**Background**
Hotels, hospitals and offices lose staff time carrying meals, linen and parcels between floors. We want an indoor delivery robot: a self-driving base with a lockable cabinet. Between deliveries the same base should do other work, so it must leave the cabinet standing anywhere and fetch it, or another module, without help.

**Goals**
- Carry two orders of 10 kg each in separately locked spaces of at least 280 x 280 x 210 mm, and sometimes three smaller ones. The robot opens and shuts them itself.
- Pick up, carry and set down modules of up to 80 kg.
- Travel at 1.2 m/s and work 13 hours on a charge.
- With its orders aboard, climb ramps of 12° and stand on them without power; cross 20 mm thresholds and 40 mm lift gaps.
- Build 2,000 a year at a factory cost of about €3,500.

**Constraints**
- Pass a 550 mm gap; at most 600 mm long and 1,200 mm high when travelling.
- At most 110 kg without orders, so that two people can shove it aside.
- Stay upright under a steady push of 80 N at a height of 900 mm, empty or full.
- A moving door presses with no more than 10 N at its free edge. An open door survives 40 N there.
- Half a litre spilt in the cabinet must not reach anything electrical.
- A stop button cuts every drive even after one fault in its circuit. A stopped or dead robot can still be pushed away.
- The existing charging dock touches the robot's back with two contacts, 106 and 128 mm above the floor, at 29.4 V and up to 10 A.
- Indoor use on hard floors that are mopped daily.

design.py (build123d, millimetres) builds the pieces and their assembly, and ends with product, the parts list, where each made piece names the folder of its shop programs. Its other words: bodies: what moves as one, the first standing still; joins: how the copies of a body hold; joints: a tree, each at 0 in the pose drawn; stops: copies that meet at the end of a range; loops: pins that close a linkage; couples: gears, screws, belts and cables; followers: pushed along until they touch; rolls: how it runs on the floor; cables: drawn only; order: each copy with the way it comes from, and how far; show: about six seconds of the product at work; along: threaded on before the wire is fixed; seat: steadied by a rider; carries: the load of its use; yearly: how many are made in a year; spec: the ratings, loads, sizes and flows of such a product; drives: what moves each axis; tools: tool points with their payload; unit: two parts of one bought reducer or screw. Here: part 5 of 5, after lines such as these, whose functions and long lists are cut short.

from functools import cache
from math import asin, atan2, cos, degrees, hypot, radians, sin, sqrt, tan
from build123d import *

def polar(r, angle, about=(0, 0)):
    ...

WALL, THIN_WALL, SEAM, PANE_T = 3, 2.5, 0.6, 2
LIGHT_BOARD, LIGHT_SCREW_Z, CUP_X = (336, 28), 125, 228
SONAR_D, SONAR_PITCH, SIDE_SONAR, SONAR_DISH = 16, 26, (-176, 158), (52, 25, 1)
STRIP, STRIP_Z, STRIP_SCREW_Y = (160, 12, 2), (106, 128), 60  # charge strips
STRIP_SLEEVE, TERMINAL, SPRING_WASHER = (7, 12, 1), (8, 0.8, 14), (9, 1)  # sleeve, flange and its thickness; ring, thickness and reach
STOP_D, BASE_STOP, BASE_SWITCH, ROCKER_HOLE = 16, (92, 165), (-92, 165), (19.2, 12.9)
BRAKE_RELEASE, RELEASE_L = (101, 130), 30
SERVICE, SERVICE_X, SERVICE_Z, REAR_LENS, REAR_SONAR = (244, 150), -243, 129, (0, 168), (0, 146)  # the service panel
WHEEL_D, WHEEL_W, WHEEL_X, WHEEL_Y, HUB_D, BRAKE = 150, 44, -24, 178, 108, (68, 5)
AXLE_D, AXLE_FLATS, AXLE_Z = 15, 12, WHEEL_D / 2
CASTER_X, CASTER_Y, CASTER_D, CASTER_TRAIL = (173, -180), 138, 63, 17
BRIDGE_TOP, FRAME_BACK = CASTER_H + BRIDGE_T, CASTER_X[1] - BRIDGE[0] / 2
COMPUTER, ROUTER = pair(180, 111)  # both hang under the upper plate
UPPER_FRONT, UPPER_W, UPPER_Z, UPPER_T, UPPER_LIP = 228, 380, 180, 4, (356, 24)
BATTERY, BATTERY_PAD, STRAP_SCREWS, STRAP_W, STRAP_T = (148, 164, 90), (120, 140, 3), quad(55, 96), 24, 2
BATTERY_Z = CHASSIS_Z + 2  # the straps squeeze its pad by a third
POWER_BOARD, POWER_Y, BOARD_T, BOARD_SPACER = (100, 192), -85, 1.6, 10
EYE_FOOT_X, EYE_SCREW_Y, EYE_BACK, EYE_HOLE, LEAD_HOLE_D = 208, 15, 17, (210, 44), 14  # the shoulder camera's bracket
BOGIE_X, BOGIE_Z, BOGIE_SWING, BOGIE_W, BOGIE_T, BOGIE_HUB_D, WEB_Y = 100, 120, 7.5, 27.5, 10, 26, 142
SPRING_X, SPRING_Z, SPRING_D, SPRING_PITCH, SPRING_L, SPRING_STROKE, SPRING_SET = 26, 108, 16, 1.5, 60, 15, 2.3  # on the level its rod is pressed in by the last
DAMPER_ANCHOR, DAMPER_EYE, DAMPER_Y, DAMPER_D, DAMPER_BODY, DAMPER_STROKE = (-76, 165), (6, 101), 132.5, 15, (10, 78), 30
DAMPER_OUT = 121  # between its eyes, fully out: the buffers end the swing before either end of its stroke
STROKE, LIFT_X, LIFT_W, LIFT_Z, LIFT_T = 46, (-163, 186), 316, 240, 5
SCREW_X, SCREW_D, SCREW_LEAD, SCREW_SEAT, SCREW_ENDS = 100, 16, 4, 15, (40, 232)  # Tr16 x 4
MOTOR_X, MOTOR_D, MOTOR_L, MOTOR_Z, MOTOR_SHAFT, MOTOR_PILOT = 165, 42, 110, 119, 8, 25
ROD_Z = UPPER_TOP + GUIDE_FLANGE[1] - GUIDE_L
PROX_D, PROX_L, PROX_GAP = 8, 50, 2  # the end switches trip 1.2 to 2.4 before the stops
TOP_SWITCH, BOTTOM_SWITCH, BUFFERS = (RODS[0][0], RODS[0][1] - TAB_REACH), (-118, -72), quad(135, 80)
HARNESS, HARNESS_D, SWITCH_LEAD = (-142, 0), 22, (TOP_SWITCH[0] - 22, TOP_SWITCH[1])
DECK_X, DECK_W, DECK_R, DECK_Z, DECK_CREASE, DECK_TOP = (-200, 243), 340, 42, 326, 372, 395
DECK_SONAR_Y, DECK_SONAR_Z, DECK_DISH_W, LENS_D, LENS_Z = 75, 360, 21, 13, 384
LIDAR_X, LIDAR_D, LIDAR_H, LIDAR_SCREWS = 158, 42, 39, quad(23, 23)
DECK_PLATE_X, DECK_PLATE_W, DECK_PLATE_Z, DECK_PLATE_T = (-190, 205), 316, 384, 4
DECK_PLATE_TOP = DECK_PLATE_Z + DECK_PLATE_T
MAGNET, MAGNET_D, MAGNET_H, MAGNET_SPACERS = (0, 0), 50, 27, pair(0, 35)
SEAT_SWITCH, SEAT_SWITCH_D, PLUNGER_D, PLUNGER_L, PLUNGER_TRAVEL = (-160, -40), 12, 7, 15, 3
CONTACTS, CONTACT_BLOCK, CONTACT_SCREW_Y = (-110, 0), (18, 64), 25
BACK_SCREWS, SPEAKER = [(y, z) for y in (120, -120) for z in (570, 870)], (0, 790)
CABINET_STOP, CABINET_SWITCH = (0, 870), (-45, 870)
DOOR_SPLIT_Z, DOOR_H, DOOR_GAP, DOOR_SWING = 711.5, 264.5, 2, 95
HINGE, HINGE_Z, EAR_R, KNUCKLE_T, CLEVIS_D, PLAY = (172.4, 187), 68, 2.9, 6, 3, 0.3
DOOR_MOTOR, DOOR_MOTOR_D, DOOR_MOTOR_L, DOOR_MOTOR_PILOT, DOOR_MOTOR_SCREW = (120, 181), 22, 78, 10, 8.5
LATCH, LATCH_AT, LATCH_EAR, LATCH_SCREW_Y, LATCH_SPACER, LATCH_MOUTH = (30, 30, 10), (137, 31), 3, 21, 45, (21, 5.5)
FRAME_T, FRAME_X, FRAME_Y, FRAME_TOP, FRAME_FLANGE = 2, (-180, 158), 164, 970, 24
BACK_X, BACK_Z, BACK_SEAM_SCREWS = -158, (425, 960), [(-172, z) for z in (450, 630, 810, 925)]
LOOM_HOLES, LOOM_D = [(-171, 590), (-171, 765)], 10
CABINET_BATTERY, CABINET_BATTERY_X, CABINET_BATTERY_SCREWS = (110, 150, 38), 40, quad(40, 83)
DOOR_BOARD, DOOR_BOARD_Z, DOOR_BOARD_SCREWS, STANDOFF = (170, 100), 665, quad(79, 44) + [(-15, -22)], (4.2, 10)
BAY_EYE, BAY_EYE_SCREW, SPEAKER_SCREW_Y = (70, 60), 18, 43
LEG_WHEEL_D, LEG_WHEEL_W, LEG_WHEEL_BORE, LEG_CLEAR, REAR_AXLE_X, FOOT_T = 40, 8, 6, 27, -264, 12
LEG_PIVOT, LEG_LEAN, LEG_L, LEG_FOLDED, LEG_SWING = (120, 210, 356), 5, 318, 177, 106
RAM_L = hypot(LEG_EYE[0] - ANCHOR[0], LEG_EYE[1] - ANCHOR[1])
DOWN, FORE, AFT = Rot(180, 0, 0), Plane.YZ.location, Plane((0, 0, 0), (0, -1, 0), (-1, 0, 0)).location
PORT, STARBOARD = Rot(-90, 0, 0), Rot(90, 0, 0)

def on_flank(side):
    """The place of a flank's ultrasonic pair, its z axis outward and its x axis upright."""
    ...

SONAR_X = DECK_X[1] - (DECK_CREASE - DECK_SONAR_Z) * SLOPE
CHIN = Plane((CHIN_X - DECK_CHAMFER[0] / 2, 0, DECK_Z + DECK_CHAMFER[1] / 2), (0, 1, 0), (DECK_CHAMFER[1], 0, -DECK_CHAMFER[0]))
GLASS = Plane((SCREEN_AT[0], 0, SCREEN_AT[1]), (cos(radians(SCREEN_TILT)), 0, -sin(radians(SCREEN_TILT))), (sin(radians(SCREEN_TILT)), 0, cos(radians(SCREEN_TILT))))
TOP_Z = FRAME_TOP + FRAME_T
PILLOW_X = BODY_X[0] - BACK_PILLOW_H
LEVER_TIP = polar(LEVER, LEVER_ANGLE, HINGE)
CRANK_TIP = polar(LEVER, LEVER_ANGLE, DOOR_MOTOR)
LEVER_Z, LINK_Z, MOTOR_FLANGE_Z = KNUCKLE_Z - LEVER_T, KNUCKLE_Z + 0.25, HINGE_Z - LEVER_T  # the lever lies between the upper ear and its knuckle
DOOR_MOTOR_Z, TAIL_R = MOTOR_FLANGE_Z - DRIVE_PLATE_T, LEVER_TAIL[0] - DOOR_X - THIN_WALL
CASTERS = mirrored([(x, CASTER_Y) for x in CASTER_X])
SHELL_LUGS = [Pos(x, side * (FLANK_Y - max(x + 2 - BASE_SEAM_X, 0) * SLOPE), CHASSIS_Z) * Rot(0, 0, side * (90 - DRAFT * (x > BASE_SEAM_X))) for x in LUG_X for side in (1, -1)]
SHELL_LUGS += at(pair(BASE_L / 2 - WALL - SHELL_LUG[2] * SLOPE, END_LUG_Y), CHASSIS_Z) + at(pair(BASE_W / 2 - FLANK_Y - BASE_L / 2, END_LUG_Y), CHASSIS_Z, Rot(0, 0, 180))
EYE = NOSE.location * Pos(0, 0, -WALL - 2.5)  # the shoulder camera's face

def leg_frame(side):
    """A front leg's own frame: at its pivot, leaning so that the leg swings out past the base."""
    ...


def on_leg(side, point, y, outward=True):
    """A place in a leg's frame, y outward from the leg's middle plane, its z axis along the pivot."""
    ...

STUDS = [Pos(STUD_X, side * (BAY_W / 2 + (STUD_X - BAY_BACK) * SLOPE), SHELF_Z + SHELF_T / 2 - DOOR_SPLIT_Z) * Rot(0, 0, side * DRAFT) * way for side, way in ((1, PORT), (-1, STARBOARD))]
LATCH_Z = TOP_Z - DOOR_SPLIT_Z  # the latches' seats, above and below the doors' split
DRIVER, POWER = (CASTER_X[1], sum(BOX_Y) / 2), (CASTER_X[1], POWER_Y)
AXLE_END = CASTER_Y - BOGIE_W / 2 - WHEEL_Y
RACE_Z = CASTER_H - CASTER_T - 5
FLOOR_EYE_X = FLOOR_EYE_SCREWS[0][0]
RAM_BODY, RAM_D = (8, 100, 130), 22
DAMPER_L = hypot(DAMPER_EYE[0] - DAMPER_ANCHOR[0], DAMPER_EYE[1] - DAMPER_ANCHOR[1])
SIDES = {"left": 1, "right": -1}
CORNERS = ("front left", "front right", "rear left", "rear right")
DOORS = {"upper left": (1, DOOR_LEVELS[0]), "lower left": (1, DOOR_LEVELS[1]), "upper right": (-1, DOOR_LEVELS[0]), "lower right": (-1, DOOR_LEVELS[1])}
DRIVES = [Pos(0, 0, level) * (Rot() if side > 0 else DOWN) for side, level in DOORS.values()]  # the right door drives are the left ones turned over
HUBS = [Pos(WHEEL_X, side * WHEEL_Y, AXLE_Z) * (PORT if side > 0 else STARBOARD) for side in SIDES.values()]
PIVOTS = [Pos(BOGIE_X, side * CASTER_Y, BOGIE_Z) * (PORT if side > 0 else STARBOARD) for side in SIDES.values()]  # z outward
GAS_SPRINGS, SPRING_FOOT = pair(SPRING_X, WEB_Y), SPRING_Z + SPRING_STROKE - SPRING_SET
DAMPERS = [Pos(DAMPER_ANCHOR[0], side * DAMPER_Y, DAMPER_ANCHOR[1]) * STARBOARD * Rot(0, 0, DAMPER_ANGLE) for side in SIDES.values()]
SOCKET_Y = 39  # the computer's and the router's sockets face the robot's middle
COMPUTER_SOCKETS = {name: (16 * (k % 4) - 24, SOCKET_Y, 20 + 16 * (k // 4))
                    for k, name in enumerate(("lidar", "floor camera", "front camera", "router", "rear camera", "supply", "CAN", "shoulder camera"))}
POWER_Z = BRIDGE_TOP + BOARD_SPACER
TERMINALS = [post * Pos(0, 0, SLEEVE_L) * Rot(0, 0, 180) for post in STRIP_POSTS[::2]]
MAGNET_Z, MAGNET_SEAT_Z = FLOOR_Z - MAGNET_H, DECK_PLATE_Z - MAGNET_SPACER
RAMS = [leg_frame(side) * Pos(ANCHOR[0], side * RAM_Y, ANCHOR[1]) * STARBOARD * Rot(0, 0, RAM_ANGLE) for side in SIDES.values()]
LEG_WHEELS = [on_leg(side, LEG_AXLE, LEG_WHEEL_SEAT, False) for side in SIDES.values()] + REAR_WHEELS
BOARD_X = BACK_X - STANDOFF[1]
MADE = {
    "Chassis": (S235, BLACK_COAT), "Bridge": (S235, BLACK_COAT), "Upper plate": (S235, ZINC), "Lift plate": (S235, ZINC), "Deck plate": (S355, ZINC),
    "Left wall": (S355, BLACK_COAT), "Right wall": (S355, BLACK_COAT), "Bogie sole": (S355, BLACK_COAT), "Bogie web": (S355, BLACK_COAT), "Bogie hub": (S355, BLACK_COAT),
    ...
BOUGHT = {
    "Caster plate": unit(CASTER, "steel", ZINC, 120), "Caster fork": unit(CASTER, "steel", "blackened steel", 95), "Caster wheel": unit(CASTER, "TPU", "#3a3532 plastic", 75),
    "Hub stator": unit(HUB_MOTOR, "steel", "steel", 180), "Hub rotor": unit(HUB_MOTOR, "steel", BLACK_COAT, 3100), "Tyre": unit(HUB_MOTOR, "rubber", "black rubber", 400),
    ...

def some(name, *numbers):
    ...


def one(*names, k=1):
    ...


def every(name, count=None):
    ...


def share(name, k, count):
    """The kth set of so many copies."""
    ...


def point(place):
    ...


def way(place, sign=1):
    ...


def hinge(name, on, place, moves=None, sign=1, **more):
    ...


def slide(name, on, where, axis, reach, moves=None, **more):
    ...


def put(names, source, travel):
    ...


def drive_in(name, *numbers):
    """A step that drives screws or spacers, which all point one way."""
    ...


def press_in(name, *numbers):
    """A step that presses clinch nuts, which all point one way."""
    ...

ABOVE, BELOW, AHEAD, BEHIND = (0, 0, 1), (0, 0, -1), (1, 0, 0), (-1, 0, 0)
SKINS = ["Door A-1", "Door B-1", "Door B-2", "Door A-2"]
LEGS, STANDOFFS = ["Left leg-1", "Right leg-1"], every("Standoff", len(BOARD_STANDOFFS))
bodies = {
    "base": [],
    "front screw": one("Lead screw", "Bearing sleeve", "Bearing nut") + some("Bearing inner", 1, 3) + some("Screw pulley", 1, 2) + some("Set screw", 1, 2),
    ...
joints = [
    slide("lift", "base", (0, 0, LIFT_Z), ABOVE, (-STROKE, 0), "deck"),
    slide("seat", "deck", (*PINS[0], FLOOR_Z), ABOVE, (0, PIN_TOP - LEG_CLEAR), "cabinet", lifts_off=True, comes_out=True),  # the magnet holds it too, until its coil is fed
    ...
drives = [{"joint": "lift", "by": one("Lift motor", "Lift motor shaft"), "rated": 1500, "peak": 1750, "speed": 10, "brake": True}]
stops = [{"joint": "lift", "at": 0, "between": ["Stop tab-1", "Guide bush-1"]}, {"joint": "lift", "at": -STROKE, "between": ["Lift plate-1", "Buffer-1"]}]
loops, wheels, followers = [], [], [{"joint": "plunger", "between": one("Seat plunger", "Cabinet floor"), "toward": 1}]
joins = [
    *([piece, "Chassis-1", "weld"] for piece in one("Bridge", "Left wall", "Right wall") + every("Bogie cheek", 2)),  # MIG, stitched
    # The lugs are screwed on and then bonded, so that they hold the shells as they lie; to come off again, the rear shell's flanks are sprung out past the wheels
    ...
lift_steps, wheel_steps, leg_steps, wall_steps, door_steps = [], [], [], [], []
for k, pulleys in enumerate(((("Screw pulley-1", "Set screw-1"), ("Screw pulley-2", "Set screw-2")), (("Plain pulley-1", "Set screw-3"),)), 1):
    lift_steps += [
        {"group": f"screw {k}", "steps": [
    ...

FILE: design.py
for k, (name, side) in enumerate(SIDES.items(), 1):
    out, into, pivot = (0, side, 0), (0, -side, 0), on_leg(side, (0, 0), 0)
    outward, inward, frame = way(pivot), way(pivot, -1), one("Bogie sole", "Bogie web", "Bogie hub", k=k)
    along_pins = leg_frame(side) * STARBOARD
    bodies |= {
        f"{name} bogie": frame + one("Carrier", "Hub stator", "Caster plate", "Damper eye pin", k=k) + share("Bogie bush", k, 2) + share("Axle screw", k, 2) + share("Caster screw", k, 4),
        f"{name} spring rod": one("Gas spring rod", k=k), f"{name} damper": one("Damper", k=k), f"{name} damper rod": one("Damper rod", k=k),
        f"{name} wheel": one("Hub rotor", "Tyre", k=k),
        f"{name} leg": [LEGS[k - 1], *one("Leg bush", "Eye pin", "Wheel pin", k=k)],
        f"{name} leg wheel": one("Leg wheel", k=k), f"{name} actuator": one("Leg actuator", k=k), f"{name} actuator rod": one("Actuator rod", k=k),
        f"{name} rear wheel a": one("Leg wheel", k=2 * k + 1), f"{name} rear wheel b": one("Leg wheel", k=2 * k + 2)}
    joints += [
        hinge(f"{name} bogie", "base", PIVOTS[k - 1], sign=side, range=[-BOGIE_SWING, BOGIE_SWING], holds_by="load"),  # it follows the floor
        slide(f"{name} spring rod", "base", (*GAS_SPRINGS[k - 1], SPRING_FOOT), BELOW, (SPRING_SET - SPRING_STROKE, SPRING_SET)),
        hinge(f"{name} damper", "base", DAMPERS[k - 1]),
        slide(f"{name} damper rod", f"{name} damper", point(DAMPERS[k - 1] * Pos(DAMPER_BODY[1], 0, 0)), way(DAMPERS[k - 1] * FORE), (DAMPER_OUT - DAMPER_STROKE - DAMPER_L, DAMPER_OUT - DAMPER_L)),
        hinge(f"{name} wheel", f"{name} bogie", HUBS[k - 1], sign=side),
        hinge(f"{name} leg", "cabinet", along_pins, range=[0, LEG_SWING]),
        hinge(f"{name} leg wheel", f"{name} leg", LEG_WHEELS[k - 1] * Pos(0, 0, 3)),
        hinge(f"{name} actuator", "cabinet", RAMS[k - 1]),
        slide(f"{name} actuator rod", f"{name} actuator", point(RAMS[k - 1] * Pos(RAM_BODY[2], 0, 0)), way(RAMS[k - 1] * FORE), (-58, 0)),
        *(hinge(f"{name} rear wheel {letter}", "cabinet", LEG_WHEELS[2 * k + n] * Pos(0, 0, 3)) for n, letter in enumerate("ab"))]
    loops += [{"between": [f"{name} actuator rod", f"{name} leg"], "at": point(RAMS[k - 1] * Pos(RAM_L, 0, 0)), "axis": way(along_pins)},
              {"between": [f"{name} damper rod", f"{name} bogie"], "at": point(DAMPERS[k - 1] * Pos(DAMPER_L, 0, 0)), "axis": way(DAMPERS[k - 1])}]
    followers += [{"joint": f"{name} spring rod", "between": one("Gas spring rod", "Bogie web", k=k), "toward": 1}]
    # Legs: 150 N on a crank whose least arm is 16 mm. Down, the arm is 28 mm, and the screw holds a knock of 125 N on the wheel
    drives += [{"joint": f"{name} wheel", "by": one("Hub stator", "Hub rotor", k=k), "rated": 9, "peak": 22, "speed": 1070, "brake": True},
               {"joint": f"{name} leg", "by": one("Leg actuator", "Actuator rod", k=k), "rated": 2.4, "peak": 2.4, "speed": 30, "brake": True}]
    stops += [{"joint": f"{name} bogie", "at": -BOGIE_SWING, "between": [frame[0], f"Bogie buffer-{k}"]},
              {"joint": f"{name} bogie", "at": BOGIE_SWING, "between": [frame[1], f"Bogie buffer-{k + 2}"]},
              {"joint": f"{name} leg", "at": LEG_SWING, "between": [LEGS[k - 1], f"Leg stop-{k}"]}]
    joins += [[f"Spring perch-{k}", f"{name.title()} wall-1", "weld"], [frame[1], frame[0], "weld"], [frame[2], frame[1], "weld"], *([bush, frame[2], "press"] for bush in share("Bogie bush", k, 2))]  # MIG, in a jig
    wheels += [[f"{name} wheel", f"Tyre-{k}"]]
    joins += [[f"Rear foot-{k}", f"Rear leg-{k}", "weld"], ["Cross bar-1", f"Rear leg-{k}", "weld"], [f"Gusset packer-{k}", f"Rear leg-{k}", "weld"],  # MIG, in a jig
              [f"{name.title()} gusset-1", f"Gusset packer-{k}", "weld"], [f"Bumper-{k}", f"Rear leg-{k}", "glue"], [f"Leg bush-{k}", LEGS[k - 1], "press"]]
    flange_nuts, bracket_nuts = (k, k + 2, k + 4), range(6 * k - 5, 6 * k + 1)
    joins += [[nut, f"{name.title()} side plate-1", "press"] for nut in some("Flange nut", *flange_nuts) + some("Bracket nut", *bracket_nuts)]
    wall_steps += [{"group": f"{name} wall", "steps": [{"put": [f"{name.title()} side plate-1"]}, press_in("Flange nut", *flange_nuts), press_in("Bracket nut", *bracket_nuts)]}]
    wheel_steps += [
        {"group": f"{name} bogie", "steps": [
            {"put": frame[:1]}, put([frame[1]], ABOVE, 20), put([frame[2]], out, 30), put(one("Bogie bush", k=2 * k - 1), into, 15), put(one("Bogie bush", k=2 * k), out, 15),
            put(one("Caster plate", "Caster fork", "Caster wheel", k=k), BELOW, 50), drive_in("Caster screw", *range(4 * k - 3, 4 * k + 1))]},
        put(one("Bogie buffer", k=k), ABOVE, 10), put(one("Bogie buffer", k=k + 2), BELOW, 10),
        put([f"@{name} bogie"], AHEAD, 330), put(one("Bogie pin", k=k), out, 55), put(one("Bogie clip", k=k), ABOVE, 20),
        put(one("Damper", "Damper rod", k=k), way(DAMPERS[k - 1] * AFT), 140), put(one("Damper pin", k=k), out, 40), put(one("Damper eye pin", "Damper nut", k=k), into, 25),
        put(one("Gas spring", "Gas spring rod", k=k), ABOVE, 65), put(one("Gas spring nut", k=k), ABOVE, 15),
        put(one("Hub stator", "Hub rotor", "Tyre", k=k), BELOW, 120), put(one("Carrier", k=k), BELOW, 45), drive_in("Axle screw", 2 * k - 1, 2 * k)]
    leg_steps += [
        {"group": f"{name} front leg", "steps": [
            {"put": [LEGS[k - 1]]}, put(one("Leg bush", k=k), inward, 26), put(one("Leg wheel", k=k), inward, 15), put(one("Wheel pin", k=k), inward, 18),
            put(one("Leg actuator", "Actuator rod", k=k), inward, 40), put(one("Eye pin", k=k), inward, 18)]},
        drive_in("Leg stop", k), put(one("Stop nut", k=k), outward, 28), put([f"@{name} front leg"], outward, 40),
        put(one("Pivot pin", "Anchor pin", k=k), outward, 42), put(one("Pivot nut", "Anchor nut", k=k), inward, 15)]

for k, (corner, carrier) in enumerate(zip(CORNERS, ("left bogie", "right bogie", "base", "base")), 1):
    x, y = CASTERS[k - 1]
    bodies |= {f"{corner} swivel": one("Caster fork", k=k), f"{corner} caster": one("Caster wheel", k=k)}
    joints += [hinge(f"{corner} swivel", carrier, Pos(x, y, RACE_Z)), hinge(f"{corner} caster", f"{corner} swivel", Pos(x - CASTER_TRAIL, y, CASTER_D / 2) * PORT)]
    wheels += [[f"{corner} caster", f"Caster wheel-{k}"]]

for k, (name, (side, level)) in enumerate(DOORS.items(), 1):
    frame, pins, clips, up, down = DRIVES[k - 1], share("Link pin", k, 2), share("Hinge clip", k, 2), (0, 0, side), (0, 0, -side)
    bodies |= {f"{name} door": [SKINS[k - 1], *one("Door inner", "Door lever", "Drive pin", "Lever pin", "Lever clip", "Striker", k=k), pins[0], clips[1],
                                *share("Door screw", k, 6), *share("Striker screw", k, 2)],
               f"{name} crank": one("Door motor shaft", "Door crank", k=k) + [pins[1]], f"{name} link": one("Door link", k=k)}
    joints += [hinge(f"{name} door", "cabinet", frame * Pos(*HINGE, 0), range=[0, DOOR_SWING]),
               hinge(f"{name} crank", "cabinet", frame * Pos(*DOOR_MOTOR, MOTOR_FLANGE_Z)), hinge(f"{name} link", f"{name} crank", frame * Pos(*CRANK_TIP, LINK_Z + 1))]
    loops += [{"between": [f"{name} link", f"{name} door"], "at": point(frame * Pos(*LEVER_TIP, LINK_Z + 1)), "axis": list(up)}]
    # Crank and lever are equal. The clutch slips at 5 N on the door's edge, and lets a hand move the door; the link, which pulls with up to 160 N, lies behind the jamb.
    # Open, the crank meets its stop: 50 N on the door's edge is then 760 N in the link, and 155 MPa in the neck of the driven ear
    drives += [{"joint": f"{name} door", "by": one("Door motor", "Door motor shaft", k=k), "rated": 0.8, "peak": 0.9, "speed": 45}]
    stops += [{"joint": f"{name} door", "at": 0, "between": [f"Door inner-{k}", f"{'Door' if level > DOOR_SPLIT_Z else 'Sill'} stop-{(k + 1) // 2}"]},
              {"joint": f"{name} door", "at": DOOR_SWING, "between": one("Door crank", "Crank stop", k=k)}]
    joins += [[f"Door crank-{k}", f"Door motor shaft-{k}", "glue"], [f"Drive plate-{k}", f"Door bracket-{k}", "weld"]]  # TIG, in a jig that lines up the ears
    door_steps += [
        {"group": f"{name} panel", "steps": [{"put": one("Door inner", k=k)}, put(one("Door lever", k=k), AHEAD, 20), put(one("Lever pin", k=k), up, 14), put(one("Lever clip", k=k), AHEAD, 12)]},
        {"group": f"{name} door unit", "steps": [
            {"put": one("Door bracket", k=k)}, put(one("Drive plate", k=k), up, 10), {"put": one("Door motor", "Door motor shaft", k=k), "path": [[0, 0, -side * 18], [0, side * 40, 0]]},
            drive_in("Door motor screw", 2 * k - 1, 2 * k), drive_in("Crank stop", k), put(one("Door crank", k=k), up, 14), put([f"@{name} panel"], AHEAD, 30),
            put(one("Drive pin", k=k), up, 22), put(one("Hinge pin", k=k), down, 14), put(clips, AHEAD, 12), put(one("Door link", k=k), up, 10), put(pins, up, 10),
            put([SKINS[k - 1]], AHEAD, 30), drive_in("Door screw", *range(6 * k - 5, 6 * k + 1)), put(one("Striker", k=k), BEHIND, 15), drive_in("Striker screw", 2 * k - 1, 2 * k)]},
        put([f"@{name} door unit"], AHEAD, 130), drive_in("Door bracket screw", *range(3 * k - 2, 3 * k + 1))]

order = [
    {"put": ["Chassis-1"]}, put(one("Left wall", "Right wall"), ABOVE, 40), put(["Bridge-1", *every("Bogie cheek", 2), *every("Spring perch", 2)], ABOVE, 40),
    *(put(one("Caster plate", "Caster fork", "Caster wheel", k=k), BELOW, 50) for k in (3, 4)), drive_in("Caster screw", *range(9, 17)),
    *lift_steps, drive_in("Cap screw", 1, 2, 3),
    {"group": "lift drive", "steps": [
        {"put": ["Motor bracket-1"]}, put(one("Lift motor", "Lift motor shaft"), ABOVE, 35), drive_in("Lift motor screw"), put(["Motor pulley-1"], BELOW, 40), put(["Set screw-4"], AHEAD, 20)]},
    put(["@lift drive"], ABOVE, 120), {"put": ["Motor belt-1"], "in_place": "threaded"}, drive_in("Motor foot screw"), {"put": ["Screw belt-1"], "in_place": "threaded"}, drive_in("Cap screw", 4, 5, 6),
    *wheel_steps, put(every("Pillar", 4), ABOVE, 70), drive_in("Column foot screw"),
    put(["Wheel driver-1"], ABOVE, 170), drive_in("Driver screw"), drive_in("Board spacer"), put(["Power board-1"], ABOVE, 160), drive_in("Power board screw"),
    {"group": "upper frame", "steps": [
        {"put": ["Upper plate-1"]}, put(["Frame grommet-1", *every("Lead grommet", 2)], ABOVE, 8), put(every("Guide bush", 4), ABOVE, 60), drive_in("Guide screw"), put(every("Buffer", 4), ABOVE, 15),
        put(every("Inductive switch", 2), BELOW, 30), put(every("Switch nut", 2), BELOW, 55), drive_in("Shell spacer"), put(every("Cable clip", 4), BELOW, 15),
        put(one("Computer", "Router"), BELOW, 60), drive_in("Case screw"), put(every("Guide rod", 4), ABOVE, 70), put(every("Stop tab", 2), BELOW, 60), drive_in("Rod foot screw")]},
    put(["@upper frame"], ABOVE, 120), drive_in("Column head screw"),
    {"group": "shoulder eye", "steps": [{"put": ["Camera bracket-1"]}, put(["Shoulder camera-1"], way(EYE), 20), drive_in("Camera screw")]},
    put(["@shoulder eye"], AHEAD, 50), drive_in("Camera foot screw"),
    put(every("Lead nut", 2), ABOVE, 45),
    {"group": "lift frame", "steps": [{"put": ["Lift plate-1"]}, put(["Lift grommet-1"], ABOVE, 8), put(every("Neck post", 4), ABOVE, 20), drive_in("Neck foot screw"), drive_in("Band spacer")]},
    put(["@lift frame"], ABOVE, 30), drive_in("Rod head screw"), drive_in("Nut screw"), put(["Band-1"], ABOVE, 160), put(["Neck-1"], ABOVE, 110), drive_in("Band screw"),
    {"group": "sensor tray", "steps": [
        {"put": ["Deck tray-1"]}, put(["Slot window-1"], way(CHIN.location, -1), 30), put(["Floor camera-1"], ABOVE, 50), drive_in("Floor camera screw"),
        put(some("Ultrasonic pair", 3, 4), BEHIND, 25), put(["Lidar-1"], BELOW, 20), drive_in("Lidar screw")]},
    {"group": "deck", "steps": [
        {"put": ["Deck plate-1"]}, put([*every("Locating pin", 2), "Deck contacts-1"], ABOVE, 20), drive_in("Pin screw"), drive_in("Coupling screw"),
        drive_in("Magnet spacer"), put(["Magnet bar-1"], BELOW, 20), drive_in("Magnet bar screw"), put(["Magnet washer-1"], ABOVE, 25), put(["Holding magnet-1"], ABOVE, 25), put(["Magnet pin-1"], BELOW, 22),
        put(one("Seat switch", "Seat plunger"), BELOW, 20), put(["Seat switch nut-1"], ABOVE, 15), drive_in("Deck spacer"), put(["@sensor tray"], BELOW, 60), drive_in("Deck screw")]},
    put(["@deck"], ABOVE, 105), drive_in("Neck head screw"),
    {"group": "lid", "steps": [{"put": ["Deck lid-1"]}, put(["Front camera-1"], BEHIND, 20)]}, put(["@lid"], ABOVE, 45), put(every("Pad", 4), ABOVE, 18),
    {"group": "base back", "steps": [{"put": ["Rear shell-1"]}, *(put([f"Ultrasonic pair-{k}"], way(on_flank(side), -1), 20) for k, side in enumerate(SIDES.values(), 1))]},
    {"group": "light panel", "steps": [{"put": ["Front panel-1"]}, put(["Diffuser-1"], BEHIND, 45)]},
    {"group": "base front", "steps": [
        {"put": ["Front shell-1"]}, put(["Camera window-1"], way(EYE, -1), 25), put(["@light panel"], AHEAD, 50), put(["Light board-1"], BEHIND, 90), drive_in("Panel screw")]},
    put(["@base back"], BEHIND, 400), put(["@base front"], AHEAD, 110), drive_in("Shell screw"), put(every("Shell lug", len(SHELL_LUGS)), BELOW, 25), drive_in("Lug screw"),
    {"group": "battery", "steps": [
        {"put": ["Hatch-1"]}, put(["Battery pad-1"], ABOVE, 10), put(["Battery-1"], ABOVE, 20), put(every("Battery strap", 2), ABOVE, 100), drive_in("Strap screw")]},
    put(["@battery"], BELOW, 140), drive_in("Hatch screw"),
    # The battery, the flanks' ultrasonic pairs and the service panel's own leads are plugged in through the panel's window
    {"group": "service panel", "steps": [
        {"put": ["Service panel-1"]}, put(["Rear camera-1", "Ultrasonic pair-5"], AHEAD, 20), put(every("Charge strip", 2) + one("Power switch", "Stop button", "Brake release"), BEHIND, 35),
        put(some("Button nut", 1, 3), AHEAD, 30), put(every("Strip sleeve", 4), AHEAD, 10), drive_in("Strip screw"), put(every("Ring terminal", 2), AHEAD, 12),
        put(every("Strip washer", 4), AHEAD, 12), put(every("Strip nut", 4), AHEAD, 10)]},
    put(["@service panel"], BEHIND, 50), drive_in("Service screw"),
    {"group": "rear frame", "steps": [
        {"put": ["Cross bar-1"]}, *(put([f"Rear leg-{k}"], (0, side, 0), 30) for k, side in enumerate(SIDES.values(), 1)), put(every("Rear foot", 2), BELOW, 30),
        put(every("Gusset packer", 2), ABOVE, 130), put(one("Left gusset", "Right gusset"), ABOVE, 130), put(every("Bumper", 2), AHEAD, 15),
        *(put(one(name, k=k), way(LEG_WHEELS[k - 1]), 18) for k in range(3, 7) for name in ("Leg wheel", "Wheel pin"))]},
    *wall_steps,
    {"group": "back wall", "steps": [
        {"put": ["Back plate-1"]}, put(STANDOFFS, AHEAD, 15), press_in("Liner nut"), press_in("Back nut"), press_in("Seam nut", 1, 2, 3, 4), press_in("Seam nut", 5, 6, 7, 8)]},
    {"group": "roof", "steps": [{"put": ["Top plate-1"]}, press_in("Top nut")]},
    {"group": "service cover", "steps": [{"put": ["Rear cover-1"]}, put(one("Stop button", "Power switch", k=2), BEHIND, 35), put(["Button nut-2"], AHEAD, 50)]},
    {"group": "cabinet", "steps": [
        {"put": ["Cabinet floor-1"]}, put(["@rear frame"], BELOW, 80), drive_in("Gusset screw"), put(every("Gusset nut", 4), ABOVE, 15), *leg_steps,
        drive_in("Roller spacer"), put(every("Guide roller", 4), BELOW, 20), drive_in("Roller screw"),
        put(one("Cabinet battery", "Cabinet contacts"), ABOVE, 30), drive_in("Floor screw"),
        drive_in("Latch spacer"), put(some("Latch", 2, 4), ABOVE, 20), drive_in("Latch screw", 5, 6, 7, 8),
        put(["@left wall"], ABOVE, 50), drive_in("Frame foot screw", 1, 3, 5), put(["Liner tray-1"], (0, -1, 0), 30), {"put": ["@right wall"], "path": [[0, -5, 0], [0, 0, 15], [0, -60, 0]]}, drive_in("Frame foot screw", 2, 4, 6),
        put(["@back wall"], BEHIND, 40), drive_in("Back seam screw", 1, 2, 3, 4), drive_in("Back seam screw", 5, 6, 7, 8),
        *(put(share("Loom grommet", k, 2) + share("Peg grommet", k, 3), (0, side, 0), 8) for k, side in enumerate(SIDES.values(), 1)),
        put(["@roof"], ABOVE, 20), drive_in("Frame head screw"), put(["Bay camera-1", *some("Latch", 1, 3)], ABOVE, 20), drive_in("Bay camera screw"), drive_in("Latch screw", 1, 2, 3, 4),
        put(["Skirt-1"], ABOVE, 670), drive_in("Skirt screw"), put(["Liner-1"], AHEAD, 380), drive_in("Liner screw"), put(["Sill-1"], AHEAD, 15), put(every("Door stop", 2) + every("Sill stop", 2), AHEAD, 15),
        put(["Crown-1"], ABOVE, 60), {"put": every("Crown screw"), "path": [[0, 0, -40], [330, 0, 0]]}, put(["Screen-1"], way(GLASS.location), 30),
        *(put([f"Shelf stud-{k}"], way(stud, -1), 10) for k, stud in enumerate(STUDS, 1)), {"put": ["Shelf-1"], "path": [[0, 0, 4.5], [330, 0, 0]]}, {"put": ["Divider-1"], "path": [[0, 0, 4.5], [330, 0, 0]]}, *door_steps,
        *(put([f"{name.title()} side shell-1"], (0, side, 0), 70) for name, side in SIDES.items()), drive_in("Side screw", 1, 2, 3), drive_in("Side screw", 4, 5, 6),
        put(one("Door board", "Speaker"), BEHIND, 50), drive_in("Door board screw"), drive_in("Speaker screw"), put(["@service cover"], BEHIND, 50), drive_in("Back screw")]},
    put(["@cabinet"], ABOVE, 400),
]

# ======== Cables
# Rails: battery 25.2 V through the 25 A fuse; drive rail 25.2 V 20 A behind two stop relays in series, precharged through 10 ohm, read back, and clamped to
# the battery by a diode; logic rail 25.2 V 7.5 A behind the power switch; 12 V 3 A and 5 V 3 A from the power board's converters; charge strips 29.4 V 10 A
# through a fuse and an ideal diode, so that they are dead off the dock.
# Stop chain, 25.2 V 3 A, in two channels: each runs through a contact of the base's button, and one of the cabinet's button or, with no cabinet on the deck, of
# the seat switch, to the coil of its own stop relay and its own half of the wheel driver's safe torque off. Either also cuts the brakes' supply, 25.2 V 1 A.
# The controller reads the links and can open the chain, but not close it; a broken lead stops the drives.
# Brake release: pulled and twisted, its knob holds both brakes open by Bowden cables, with or without power, and its contact opens the second channel.
# Deck contacts: 25.2 V 3 A and the stop chain, both through a relay that the seat switch's make contact pulls in, so that they are dead when bare.
# They touch 3 before the cabinet is seated, go live at 2, and take over the chain from the switch at 1, so that the lift keeps its power both ways.
# Cabinet: 25.2 V 3 A from the deck or its own battery, behind its own power switch, and 12 V 3 A from the door board. Seated, its motors and latches run from
# the stop chain, so that either button cuts them; parked, from its battery through the third contact of its own button, in series with a relay on the
# door board that the fourth contact drops.
# Hub motors, encoders and brakes: wheel driver on the drive rail and the brakes' supply, 15 A each, by the two wheel cables. Lift motor: bridge on the power board, 3.5 A, by the lift
# cable; its encoder and end switches, the battery's gauge and the ultrasonic pairs: inputs of the power board, each by its own lead. Magnet and light board:
# switches on the power board. Lidar and the base's four cameras: the computer's USB ports; the rear camera leads it to the charger and under the cabinet.
# Door motors with encoders, and leg actuators with potentiometers: bridges of the door board, 0.32 A each, by one cable each; the deck sinks only once both
# legs read fully down. Latches with door-shut switches: its four switches, 0.2 A each. Speaker and bay camera: the screen. Computer, wheel driver, both
# boards and screen share one CAN bus.
POWER_PLUGS = {"battery": (-22, 88), "wheel driver": (37, 29), "charge strips": (-42, 88), "power switch": (37, 13), "stop button": (37, 2), "lift motor": (37, -24),
               "light board": (37, -37), "computer": (37, -49), "router": (37, -61), "battery gauge": (-40, -26), "ultrasonic pairs": (-35, -50), "end switches": (-16, -50),
               "lift encoder": (2, -50), "computer CAN": (20, -50), "driver CAN": (20, -61), "deck": (-10, -61), "deck power": (-39, -88), "brake release": (-42, 54), "driver stop": (-42, 25.5)}
DOOR_PLUGS = {"deck contacts": (-55, -43), "battery": (-33, -42), "stop button": (-72, -31), "power switch": (-29, -19), "screen": (73, -24),
              **{name: ((k - 2.5) * 24, 41) for k, name in enumerate(("upper left", "lower left", "left leg", "right leg", "lower right", "upper right"))},
              **{f"{name} latch": (x, 12) for name, x in zip(DOORS, (-60, -30, 60, 30))}}
LANE_Z, LOOP_Z, DECK_RUN_Z, BACK_RUN_X = 175, 152, 352, -194
LOOP_LOW = LOOP_Z - STROKE / 2
BATTERY_TOP, SOCKET_Z = BATTERY_Z + BATTERY[2], BRIDGE_TOP + 18
RED, GREY_CABLE, YELLOW = "#b3261e plastic", "#8b8e92 plastic", "#d9a514 plastic"


def cable(d, *route, finish="black rubber"):
    """The route is a body's name, then the corners that ride on it, and so on; each corner is bent to 3.5 diameters."""
    corners = []
    for item in route:
        if isinstance(item, str):
            body = item
        else:
            corners.append((body, Vector(item)))
    legs = [(b - a).normalized() for (_, a), (_, b) in zip(corners, corners[1:])]
    through = [(*corners[0], legs[0])]
    for (body, corner), before, after in zip(corners[1:], legs, legs[1:]):
        back = max(3.5 * d * tan(radians(before.get_angle(after)) / 2), 1)
        through += [(body, corner - before * back, before), (body, corner + after * back, after)]
    through.append((*corners[-1], legs[-1]))
    return {"d": d, "finish": finish, "through": [[body, [round(v, 2) for v in place], [round(v, 4) for v in heading]] for body, place, heading in through]}


def from_power(plug, z, aside=0):
    """Straight up from a plug of the power board."""
    x, y = POWER[0] + POWER_PLUGS[plug][0] + aside, POWER[1] + POWER_PLUGS[plug][1]
    return "base", (x, y, POWER_Z + BOARD_T + 6), (x, y, z)


def from_doors(plug):
    """Straight back from a plug of the door board."""
    y, z = -DOOR_PLUGS[plug][0], DOOR_BOARD_Z + DOOR_PLUGS[plug][1]
    return "cabinet", (BOARD_X - BOARD_T - 6, y, z), (BACK_RUN_X, y, z)


def lane(y, sign=1):
    """Through two clips under the upper plate, forward or back."""
    return [(-sign * 122, y, LANE_Z), (sign * 122, y, LANE_Z)]


def riser(k, z):
    """One of the seven cables that swing beneath the lift and run up the neck."""
    x, y = polar(6 * bool(k), 60 * k, HARNESS)
    return "deck", (x, y, LOOP_Z), (x, y, z)


def socket(name):
    """The mouth of one of the computer's sockets."""
    x, y, z = COMPUTER_SOCKETS[name]
    return COMPUTER[0] + x, COMPUTER[1] - y - 3.5, UPPER_Z - z


def from_computer(name, y):
    """Out of a socket, and back along the left lane."""
    x, _, z = socket(name)
    return "base", socket(name), (x, y, z), *lane(y, -1)


def usb(name, k, z):
    y = 52.5 - 4.5 * k
    return *from_computer(name, y), (-150, y, LANE_Z), (-170 - 6 * k, y + 6, LOOP_LOW), *riser(k, z)


def slack(k):
    """A bight over the wheel driver, which lets the service panel come 200 mm off with its leads plugged in."""
    return (-208 + 2 * k, 130, 126 + 6 * k), (-150 + 3 * k, 130, 126 + 6 * k)


def from_axle(name, aside, y):
    """Out of a hub motor's axle, and through the wall to beneath the stop tab's arch."""
    side = SIDES[name]
    return f"{name} bogie", (WHEEL_X + aside, side * (WHEEL_Y + AXLE_END), AXLE_Z), (WHEEL_X + aside, side * y, AXLE_Z), "base"


def to_terminal(k):
    """Into the barrel of a charge strip's ring terminal."""
    return [tuple((TERMINALS[k] * Pos(TERMINAL[2] + lead, 0, 2.1)).position) for lead in (20, 0)]


def to_release(k):
    """A Bowden cable's loop over the wheel driver, which pays out as the service panel comes off, and its end in the knob."""
    y, z = BRAKE_RELEASE[0] + 3 - 6 * k, BRAKE_RELEASE[1] - 2
    return (-119, 92 - 8 * k, z), (-195 + 5 * k, 92 - 8 * k, z), (-195 + 5 * k, 158 - 5 * k, z), (-135 - 5 * k, 158 - 5 * k, z + 7), (-135 - 5 * k, y, z + 7), (-200, y, z), (SERVICE_X + RELEASE_L, y, z)


def to_deck(plug, aside, k, z):
    return *from_power(plug, LOOP_LOW, aside), (POWER[0] + 8 + aside, -84, LOOP_LOW), *riser(k, z)


PANEL_BACK = SERVICE_X + WALL
cables = [
    cable(7, *from_power("battery", 132), (-165, -23, 163), (-20, -23, 163), (-20, -23, BATTERY_TOP), finish=RED),  # long enough to let the battery down
    cable(3, *from_power("battery gauge", 160), (-130, -45, 160), (-10, -45, 160), (-10, -45, BATTERY_TOP)),
    cable(6, *from_power("wheel driver", 152), (-190, -10, 152), (-190, 50, 152), (-190, 50, BRIDGE_TOP + 31), finish=RED),
    cable(3, *from_power("driver CAN", 140), (-210, -90, 140), (-210, 50, 140), (-210, 50, BRIDGE_TOP + 31), finish=GREY_CABLE),
    cable(4, *from_power("driver stop", 136), (-170, -20, 136), (-170, 50, 136), (-170, 50, BRIDGE_TOP + 31), finish=YELLOW),
    cable(6, *from_axle("left", -2.5, 101), (-81, 101, 68), (-81, 58, SOCKET_Z), (-131.5, 58, SOCKET_Z)),
    cable(6, *from_axle("right", -2.5, 101), (-81, -101, 68), (-81, -60, SOCKET_Z), (-81, 40, SOCKET_Z), (-131.5, 40, SOCKET_Z)),
    cable(4.5, *from_power("lift motor", 150), *lane(-46.5), (MOTOR_X, -46.5, LANE_Z), (MOTOR_X, -20, LANE_Z), finish=RED),
    cable(3.5, *from_power("lift encoder", 155), *lane(-41), (MOTOR_X - 7, -41, LANE_Z), (MOTOR_X - 7, -19, LANE_Z), finish=GREY_CABLE),
    cable(2.5, *from_power("light board", 150), *lane(-30), (198, -30, 148), (212, -18, 102), (CUP_X + 3, -18, 102), (CUP_X + 3, -18, 120)),
    cable(3, *from_power("router", 150), *lane(-52), (ROUTER[0] - 24, -52, UPPER_Z - 20), (ROUTER[0] - 24, ROUTER[1] + SOCKET_Y + 3.5, UPPER_Z - 20)),
    cable(4, *from_computer("supply", 34), (-160, 34, LANE_Z), (-160, -90, 168), *from_power("computer", 140)[:0:-1]),
    cable(3, *from_computer("CAN", 29), (-154, 29, LANE_Z), (-154, -90, 162), *from_power("computer CAN", 140)[:0:-1], finish=GREY_CABLE),
    cable(5, "base", socket("router"), (ROUTER[0] + 24, ROUTER[1] + SOCKET_Y + 3.5, UPPER_Z - 20), finish="#2b66c2 plastic"),
    cable(3.5, "base", socket("shoulder camera"), (*EYE_HOLE, socket("shoulder camera")[2]), (*EYE_HOLE, 200), (230, 46, 224), (230, 28, 224)),
    cable(3, *from_power("ultrasonic pairs", 148), (SIDE_SONAR[0], -165, 148), (SIDE_SONAR[0], -192, 148)),
    cable(3, "base", (SIDE_SONAR[0], -192, 168), (SIDE_SONAR[0], -172, 168), (-204, -150, 174), (-204, 150, 174), (SIDE_SONAR[0], 172, 168), (SIDE_SONAR[0], 192, 168)),
    cable(2, *from_power("end switches", 170, -2), (-190, 57, 170), (-122, 57, LANE_Z), (48, 57, LANE_Z), (*SWITCH_LEAD, LANE_Z), (*SWITCH_LEAD, 222), (*TOP_SWITCH, 222), (*TOP_SWITCH, ROD_Z + PROX_GAP + PROX_L)),
    cable(2, *from_power("end switches", 126, 2), (*BOTTOM_SWITCH, 126), (*BOTTOM_SWITCH, LIFT_Z - STROKE - PROX_GAP - PROX_L)),
    # To the service panel
    cable(2.5, *from_power("charge strips", 126, -2), *slack(0), (-205, 10, STRIP_Z[1]), *to_terminal(1), finish=RED),
    cable(2.5, *from_power("charge strips", 132, 2), *slack(1), (-205, 24, 132), (PANEL_BACK + 4, 0, 122), *to_terminal(0)),
    cable(3, "base", (SIDE_SONAR[0], 192, 148), (SIDE_SONAR[0], 165, 148), *slack(2), (-195, *REAR_SONAR), (SERVICE_X + 17, *REAR_SONAR)),
    cable(4, *from_power("power switch", 144), *slack(3), (-185, *BASE_SWITCH), (SERVICE_X + 17, *BASE_SWITCH), finish=RED),
    cable(4, *from_power("stop button", 150), *slack(4), (-180, *BASE_STOP), (SERVICE_X + 28, *BASE_STOP), finish=YELLOW),
    cable(2.5, *from_power("brake release", 130), (-206, 0, 156), *slack(5), (-180, BRAKE_RELEASE[0], BRAKE_RELEASE[1] + 5), (SERVICE_X + RELEASE_L, BRAKE_RELEASE[0], BRAKE_RELEASE[1] + 5), finish=YELLOW),
    cable(4, *from_axle("left", 5, 92), (-60, 92, 58), (-119, 92, 58), *to_release(0), finish=GREY_CABLE),
    cable(4, *from_axle("right", 5, 92), (-60, -92, 58), (-119, -92, 58), (-119, -92, 118), (-119, 30, 118), *to_release(1), finish=GREY_CABLE),
    cable(3.5, *from_computer("rear camera", 52.5), (-138, 52.5, LANE_Z), (-145, 150, 166), (-190, 150, 166), (-190, *REAR_LENS), (SERVICE_X + 22, *REAR_LENS)),

    # To the deck
    cable(5, *to_deck("deck power", 0, 0, 338), (*CONTACTS, 370), (*CONTACTS, DECK_PLATE_TOP), finish=GREY_CABLE),  # four of its cores go to the deck's signal plug
    cable(3.5, *usb("lidar", 1, DECK_RUN_Z), (100, 8, DECK_RUN_Z), (LIDAR_X, 0, DECK_RUN_Z), (LIDAR_X, 0, DECK_Z)),
    cable(3.5, *usb("floor camera", 2, DECK_RUN_Z - 5), (-110, 16, DECK_RUN_Z - 5), (130, 16, DECK_RUN_Z - 5), (175, 14, 339), (FLOOR_EYE_X - 7, 14, 339)),
    cable(3.5, *usb("front camera", 3, DECK_RUN_Z + 6), (-120, 22, DECK_RUN_Z + 6), (140, 20, DECK_RUN_Z + 6), (185, 10, LENS_Z - 4), (DECK_X[1] - 23.5, 10, LENS_Z - 4)),
    cable(3, *to_deck("deck", -10, 4, 340), (*SEAT_SWITCH, 340), (*SEAT_SWITCH, DECK_PLATE_Z - 26), finish=YELLOW),
    cable(3, *to_deck("deck", -5, 5, 346), (0, -14, 346), (120, -14, 346), (195, -DECK_SONAR_Y, DECK_SONAR_Z), (SONAR_X - 17, -DECK_SONAR_Y, DECK_SONAR_Z)),
    cable(2.5, *to_deck("deck", 6, 6, 339), (MAGNET[0] - 22, 0, 339), (MAGNET[0] - 22, 0, MAGNET_Z)),
    cable(3, "deck", (SONAR_X - 17, -60, DECK_SONAR_Z), (208, -60, DECK_SONAR_Z), (208, 60, DECK_SONAR_Z), (SONAR_X - 17, 60, DECK_SONAR_Z)),
    # In the cabinet
    cable(5, *from_doors("deck contacts"), (BACK_RUN_X, 55, 590), (-176, 55, 545), (-176, 10, 410), (CONTACTS[0] - CONTACT_BLOCK[0] / 2, 10, 410), finish=GREY_CABLE),
    cable(4, *from_doors("battery"), (BACK_RUN_X, 33, 590), (-168, 40, 545), (-168, 40, 414), (CABINET_BATTERY_X - CABINET_BATTERY[0] / 2, 40, 414), finish=RED),
    cable(2, *from_doors("battery"), (BACK_RUN_X, 70, 606), (-188, 125, 610), (BACK_SEAM_SCREWS[1][0], 142, 630), (BACK_SEAM_SCREWS[1][0], FRAME_Y - 2 * FRAME_T, 630), finish=YELLOW),  # bonds the frame
    cable(3.5, *from_doors("stop button"), (BACK_RUN_X, 72, 780), (-181, 72, CABINET_STOP[1]), (-181, STOP_D / 2, CABINET_STOP[1]), finish=YELLOW),
    cable(3.5, *from_doors("power switch"), (BACK_RUN_X, -58, 730), (BACK_RUN_X, -58, 820), (-170, -58, 845), (-170, *CABINET_SWITCH), (PILLOW_X + 17, *CABINET_SWITCH), finish=RED),
    cable(4, *from_doors("screen"), (BACK_RUN_X, -72, 780), (-172, -72, 880), (-172, -72, 969), (-146, -72, 980), (14, -72, 985), (14, -72, 1020)),
    cable(2.5, "cabinet", (-172, -22, SPEAKER[1] + 20), (-172, -22, 969), (-146, -22, 980), (14, -22, 985), (14, -22, 1020)),
    cable(3, "cabinet", (BAY_EYE[0] - 12, BAY_EYE[1], 981), (14, BAY_EYE[1], 981), (14, BAY_EYE[1], 1020)),
]
for name, (side, level) in DOORS.items():
    (x, z), tail = LOOM_HOLES[level > DOOR_SPLIT_Z], level + side * (DOOR_MOTOR_Z - DOOR_MOTOR_L)
    y, run = side * DOOR_MOTOR[1], tail - side * 36
    cables += [cable(4, *from_doors(name), (BACK_RUN_X, side * 104, (z + 706) / 2), (x, side * 128, z), (x, y, z), (20, y, run), (DOOR_MOTOR[0], y, run), (DOOR_MOTOR[0], y, tail), finish=GREY_CABLE)]
    # A latch's release cable lies beside its lead, and ends in a loop that is taped to the back plate, behind the rear cover
    if level > DOOR_SPLIT_Z:
        z, y, start, rise = TOP_Z + 6, 90, (BACK_RUN_X, side * 88, 780), [(-172, 880), (-172, 969), (-146, 978), (98, 978)]
    else:
        z, y, start, rise = DOOR_SPLIT_Z - LATCH_Z - 6, 104, (BACK_RUN_X, side * 104, 590), [(-168, 545), (-168, 414), (106, 414)]
    lead, release = ([*((u, side * (y + 2 * aside), v) for u, v in rise), (108, side * (LATCH_AT[1] + aside), z), (LATCH_AT[0] - LATCH[0] / 2, side * (LATCH_AT[1] + aside), z)] for aside in (0, 4))
    cables += [cable(2.5, *from_doors(f"{name} latch"), start, *lead, finish=RED), cable(2.5, "cabinet", (BACK_X - FRAME_T - 1.25, release[0][1], release[0][2] + (25 if level < DOOR_SPLIT_Z else -25)), *release, finish=YELLOW)]
for (name, side), ram in zip(SIDES.items(), RAMS):
    x, y, z = (ram * Pos(RAM_BODY[0] + 25, RAM_D / 2, 0)).position
    cables += [cable(3.5, *from_doors(f"{name} leg"), (BACK_RUN_X, side * 94, 640), (-176, side * 96, 580), (-176, side * 96, 416), (-176, side * 180, 416), (-70, side * 180, 416),
                     f"{name} actuator", (x, y, 416), (x, y, z))]


ALL_DOORS, BOTH_LEGS = [f"{name} door" for name in DOORS], [f"{name} leg" for name in SIDES]
product = {
    "name": "Yunji UP delivery robot with cabinet",
    "yearly": 2000,
    "pieces": {**{name: {"folder": name.lower().replace(" ", "_"), "material": material, "finish": finish} for name, (material, finish) in MADE.items()}, **BOUGHT},
    "bodies": bodies, "joins": joins, "joints": joints, "drives": drives, "stops": stops, "loops": loops, "cables": cables, "order": order,
    "couples": [
        {"follows": "front screw", "drive": "lift", "ratio": -360 / SCREW_LEAD, "between": ["Lead screw-1", "Lead nut-1"], "unit": True},
        {"follows": "rear screw", "drive": "front screw", "between": ["Plain pulley-1", "Screw pulley-1"], "belt": "Screw belt-1"},
        {"follows": "lift rotor", "drive": "front screw", "between": ["Motor pulley-1", "Screw pulley-2"], "belt": "Motor belt-1"}],
    "followers": followers,
    "rolls": {"along": list(AHEAD), "wheels": wheels},
    "tools": [{"on": "Liner-1", "at": [0, 0, DOOR_SPLIT_Z], "payload_kg": 20}],  # 10 kg a bay; the deck itself is rated for 80 kg
    "carries": [{"on": ["Shelf-1"], "newtons": 100}, {"on": ["Liner-1"], "newtons": 100}],
    "show": [
        {"move": {"roll": 500}, "seconds": 1.5},
        {"move": dict.fromkeys(ALL_DOORS, DOOR_SWING), "seconds": 1.3}, {"light": True, "seconds": 0.5}, {"move": dict.fromkeys(ALL_DOORS, 0), "seconds": 1},
        {"move": dict.fromkeys(BOTH_LEGS, LEG_SWING), "seconds": 1.3},
        {"move": {"lift": -LEG_CLEAR}, "seconds": 0.8}, {"move": {"lift": -STROKE, "seat": STROKE - LEG_CLEAR}, "seconds": 0.4}],
    "spec": {"size": [535, 450, 1050], "grams": 91000, "volts": 25.2, "watts": 55, "run_hours": 13, "loads": [{"on": "Deck plate-1", "newtons": 785}]},
}
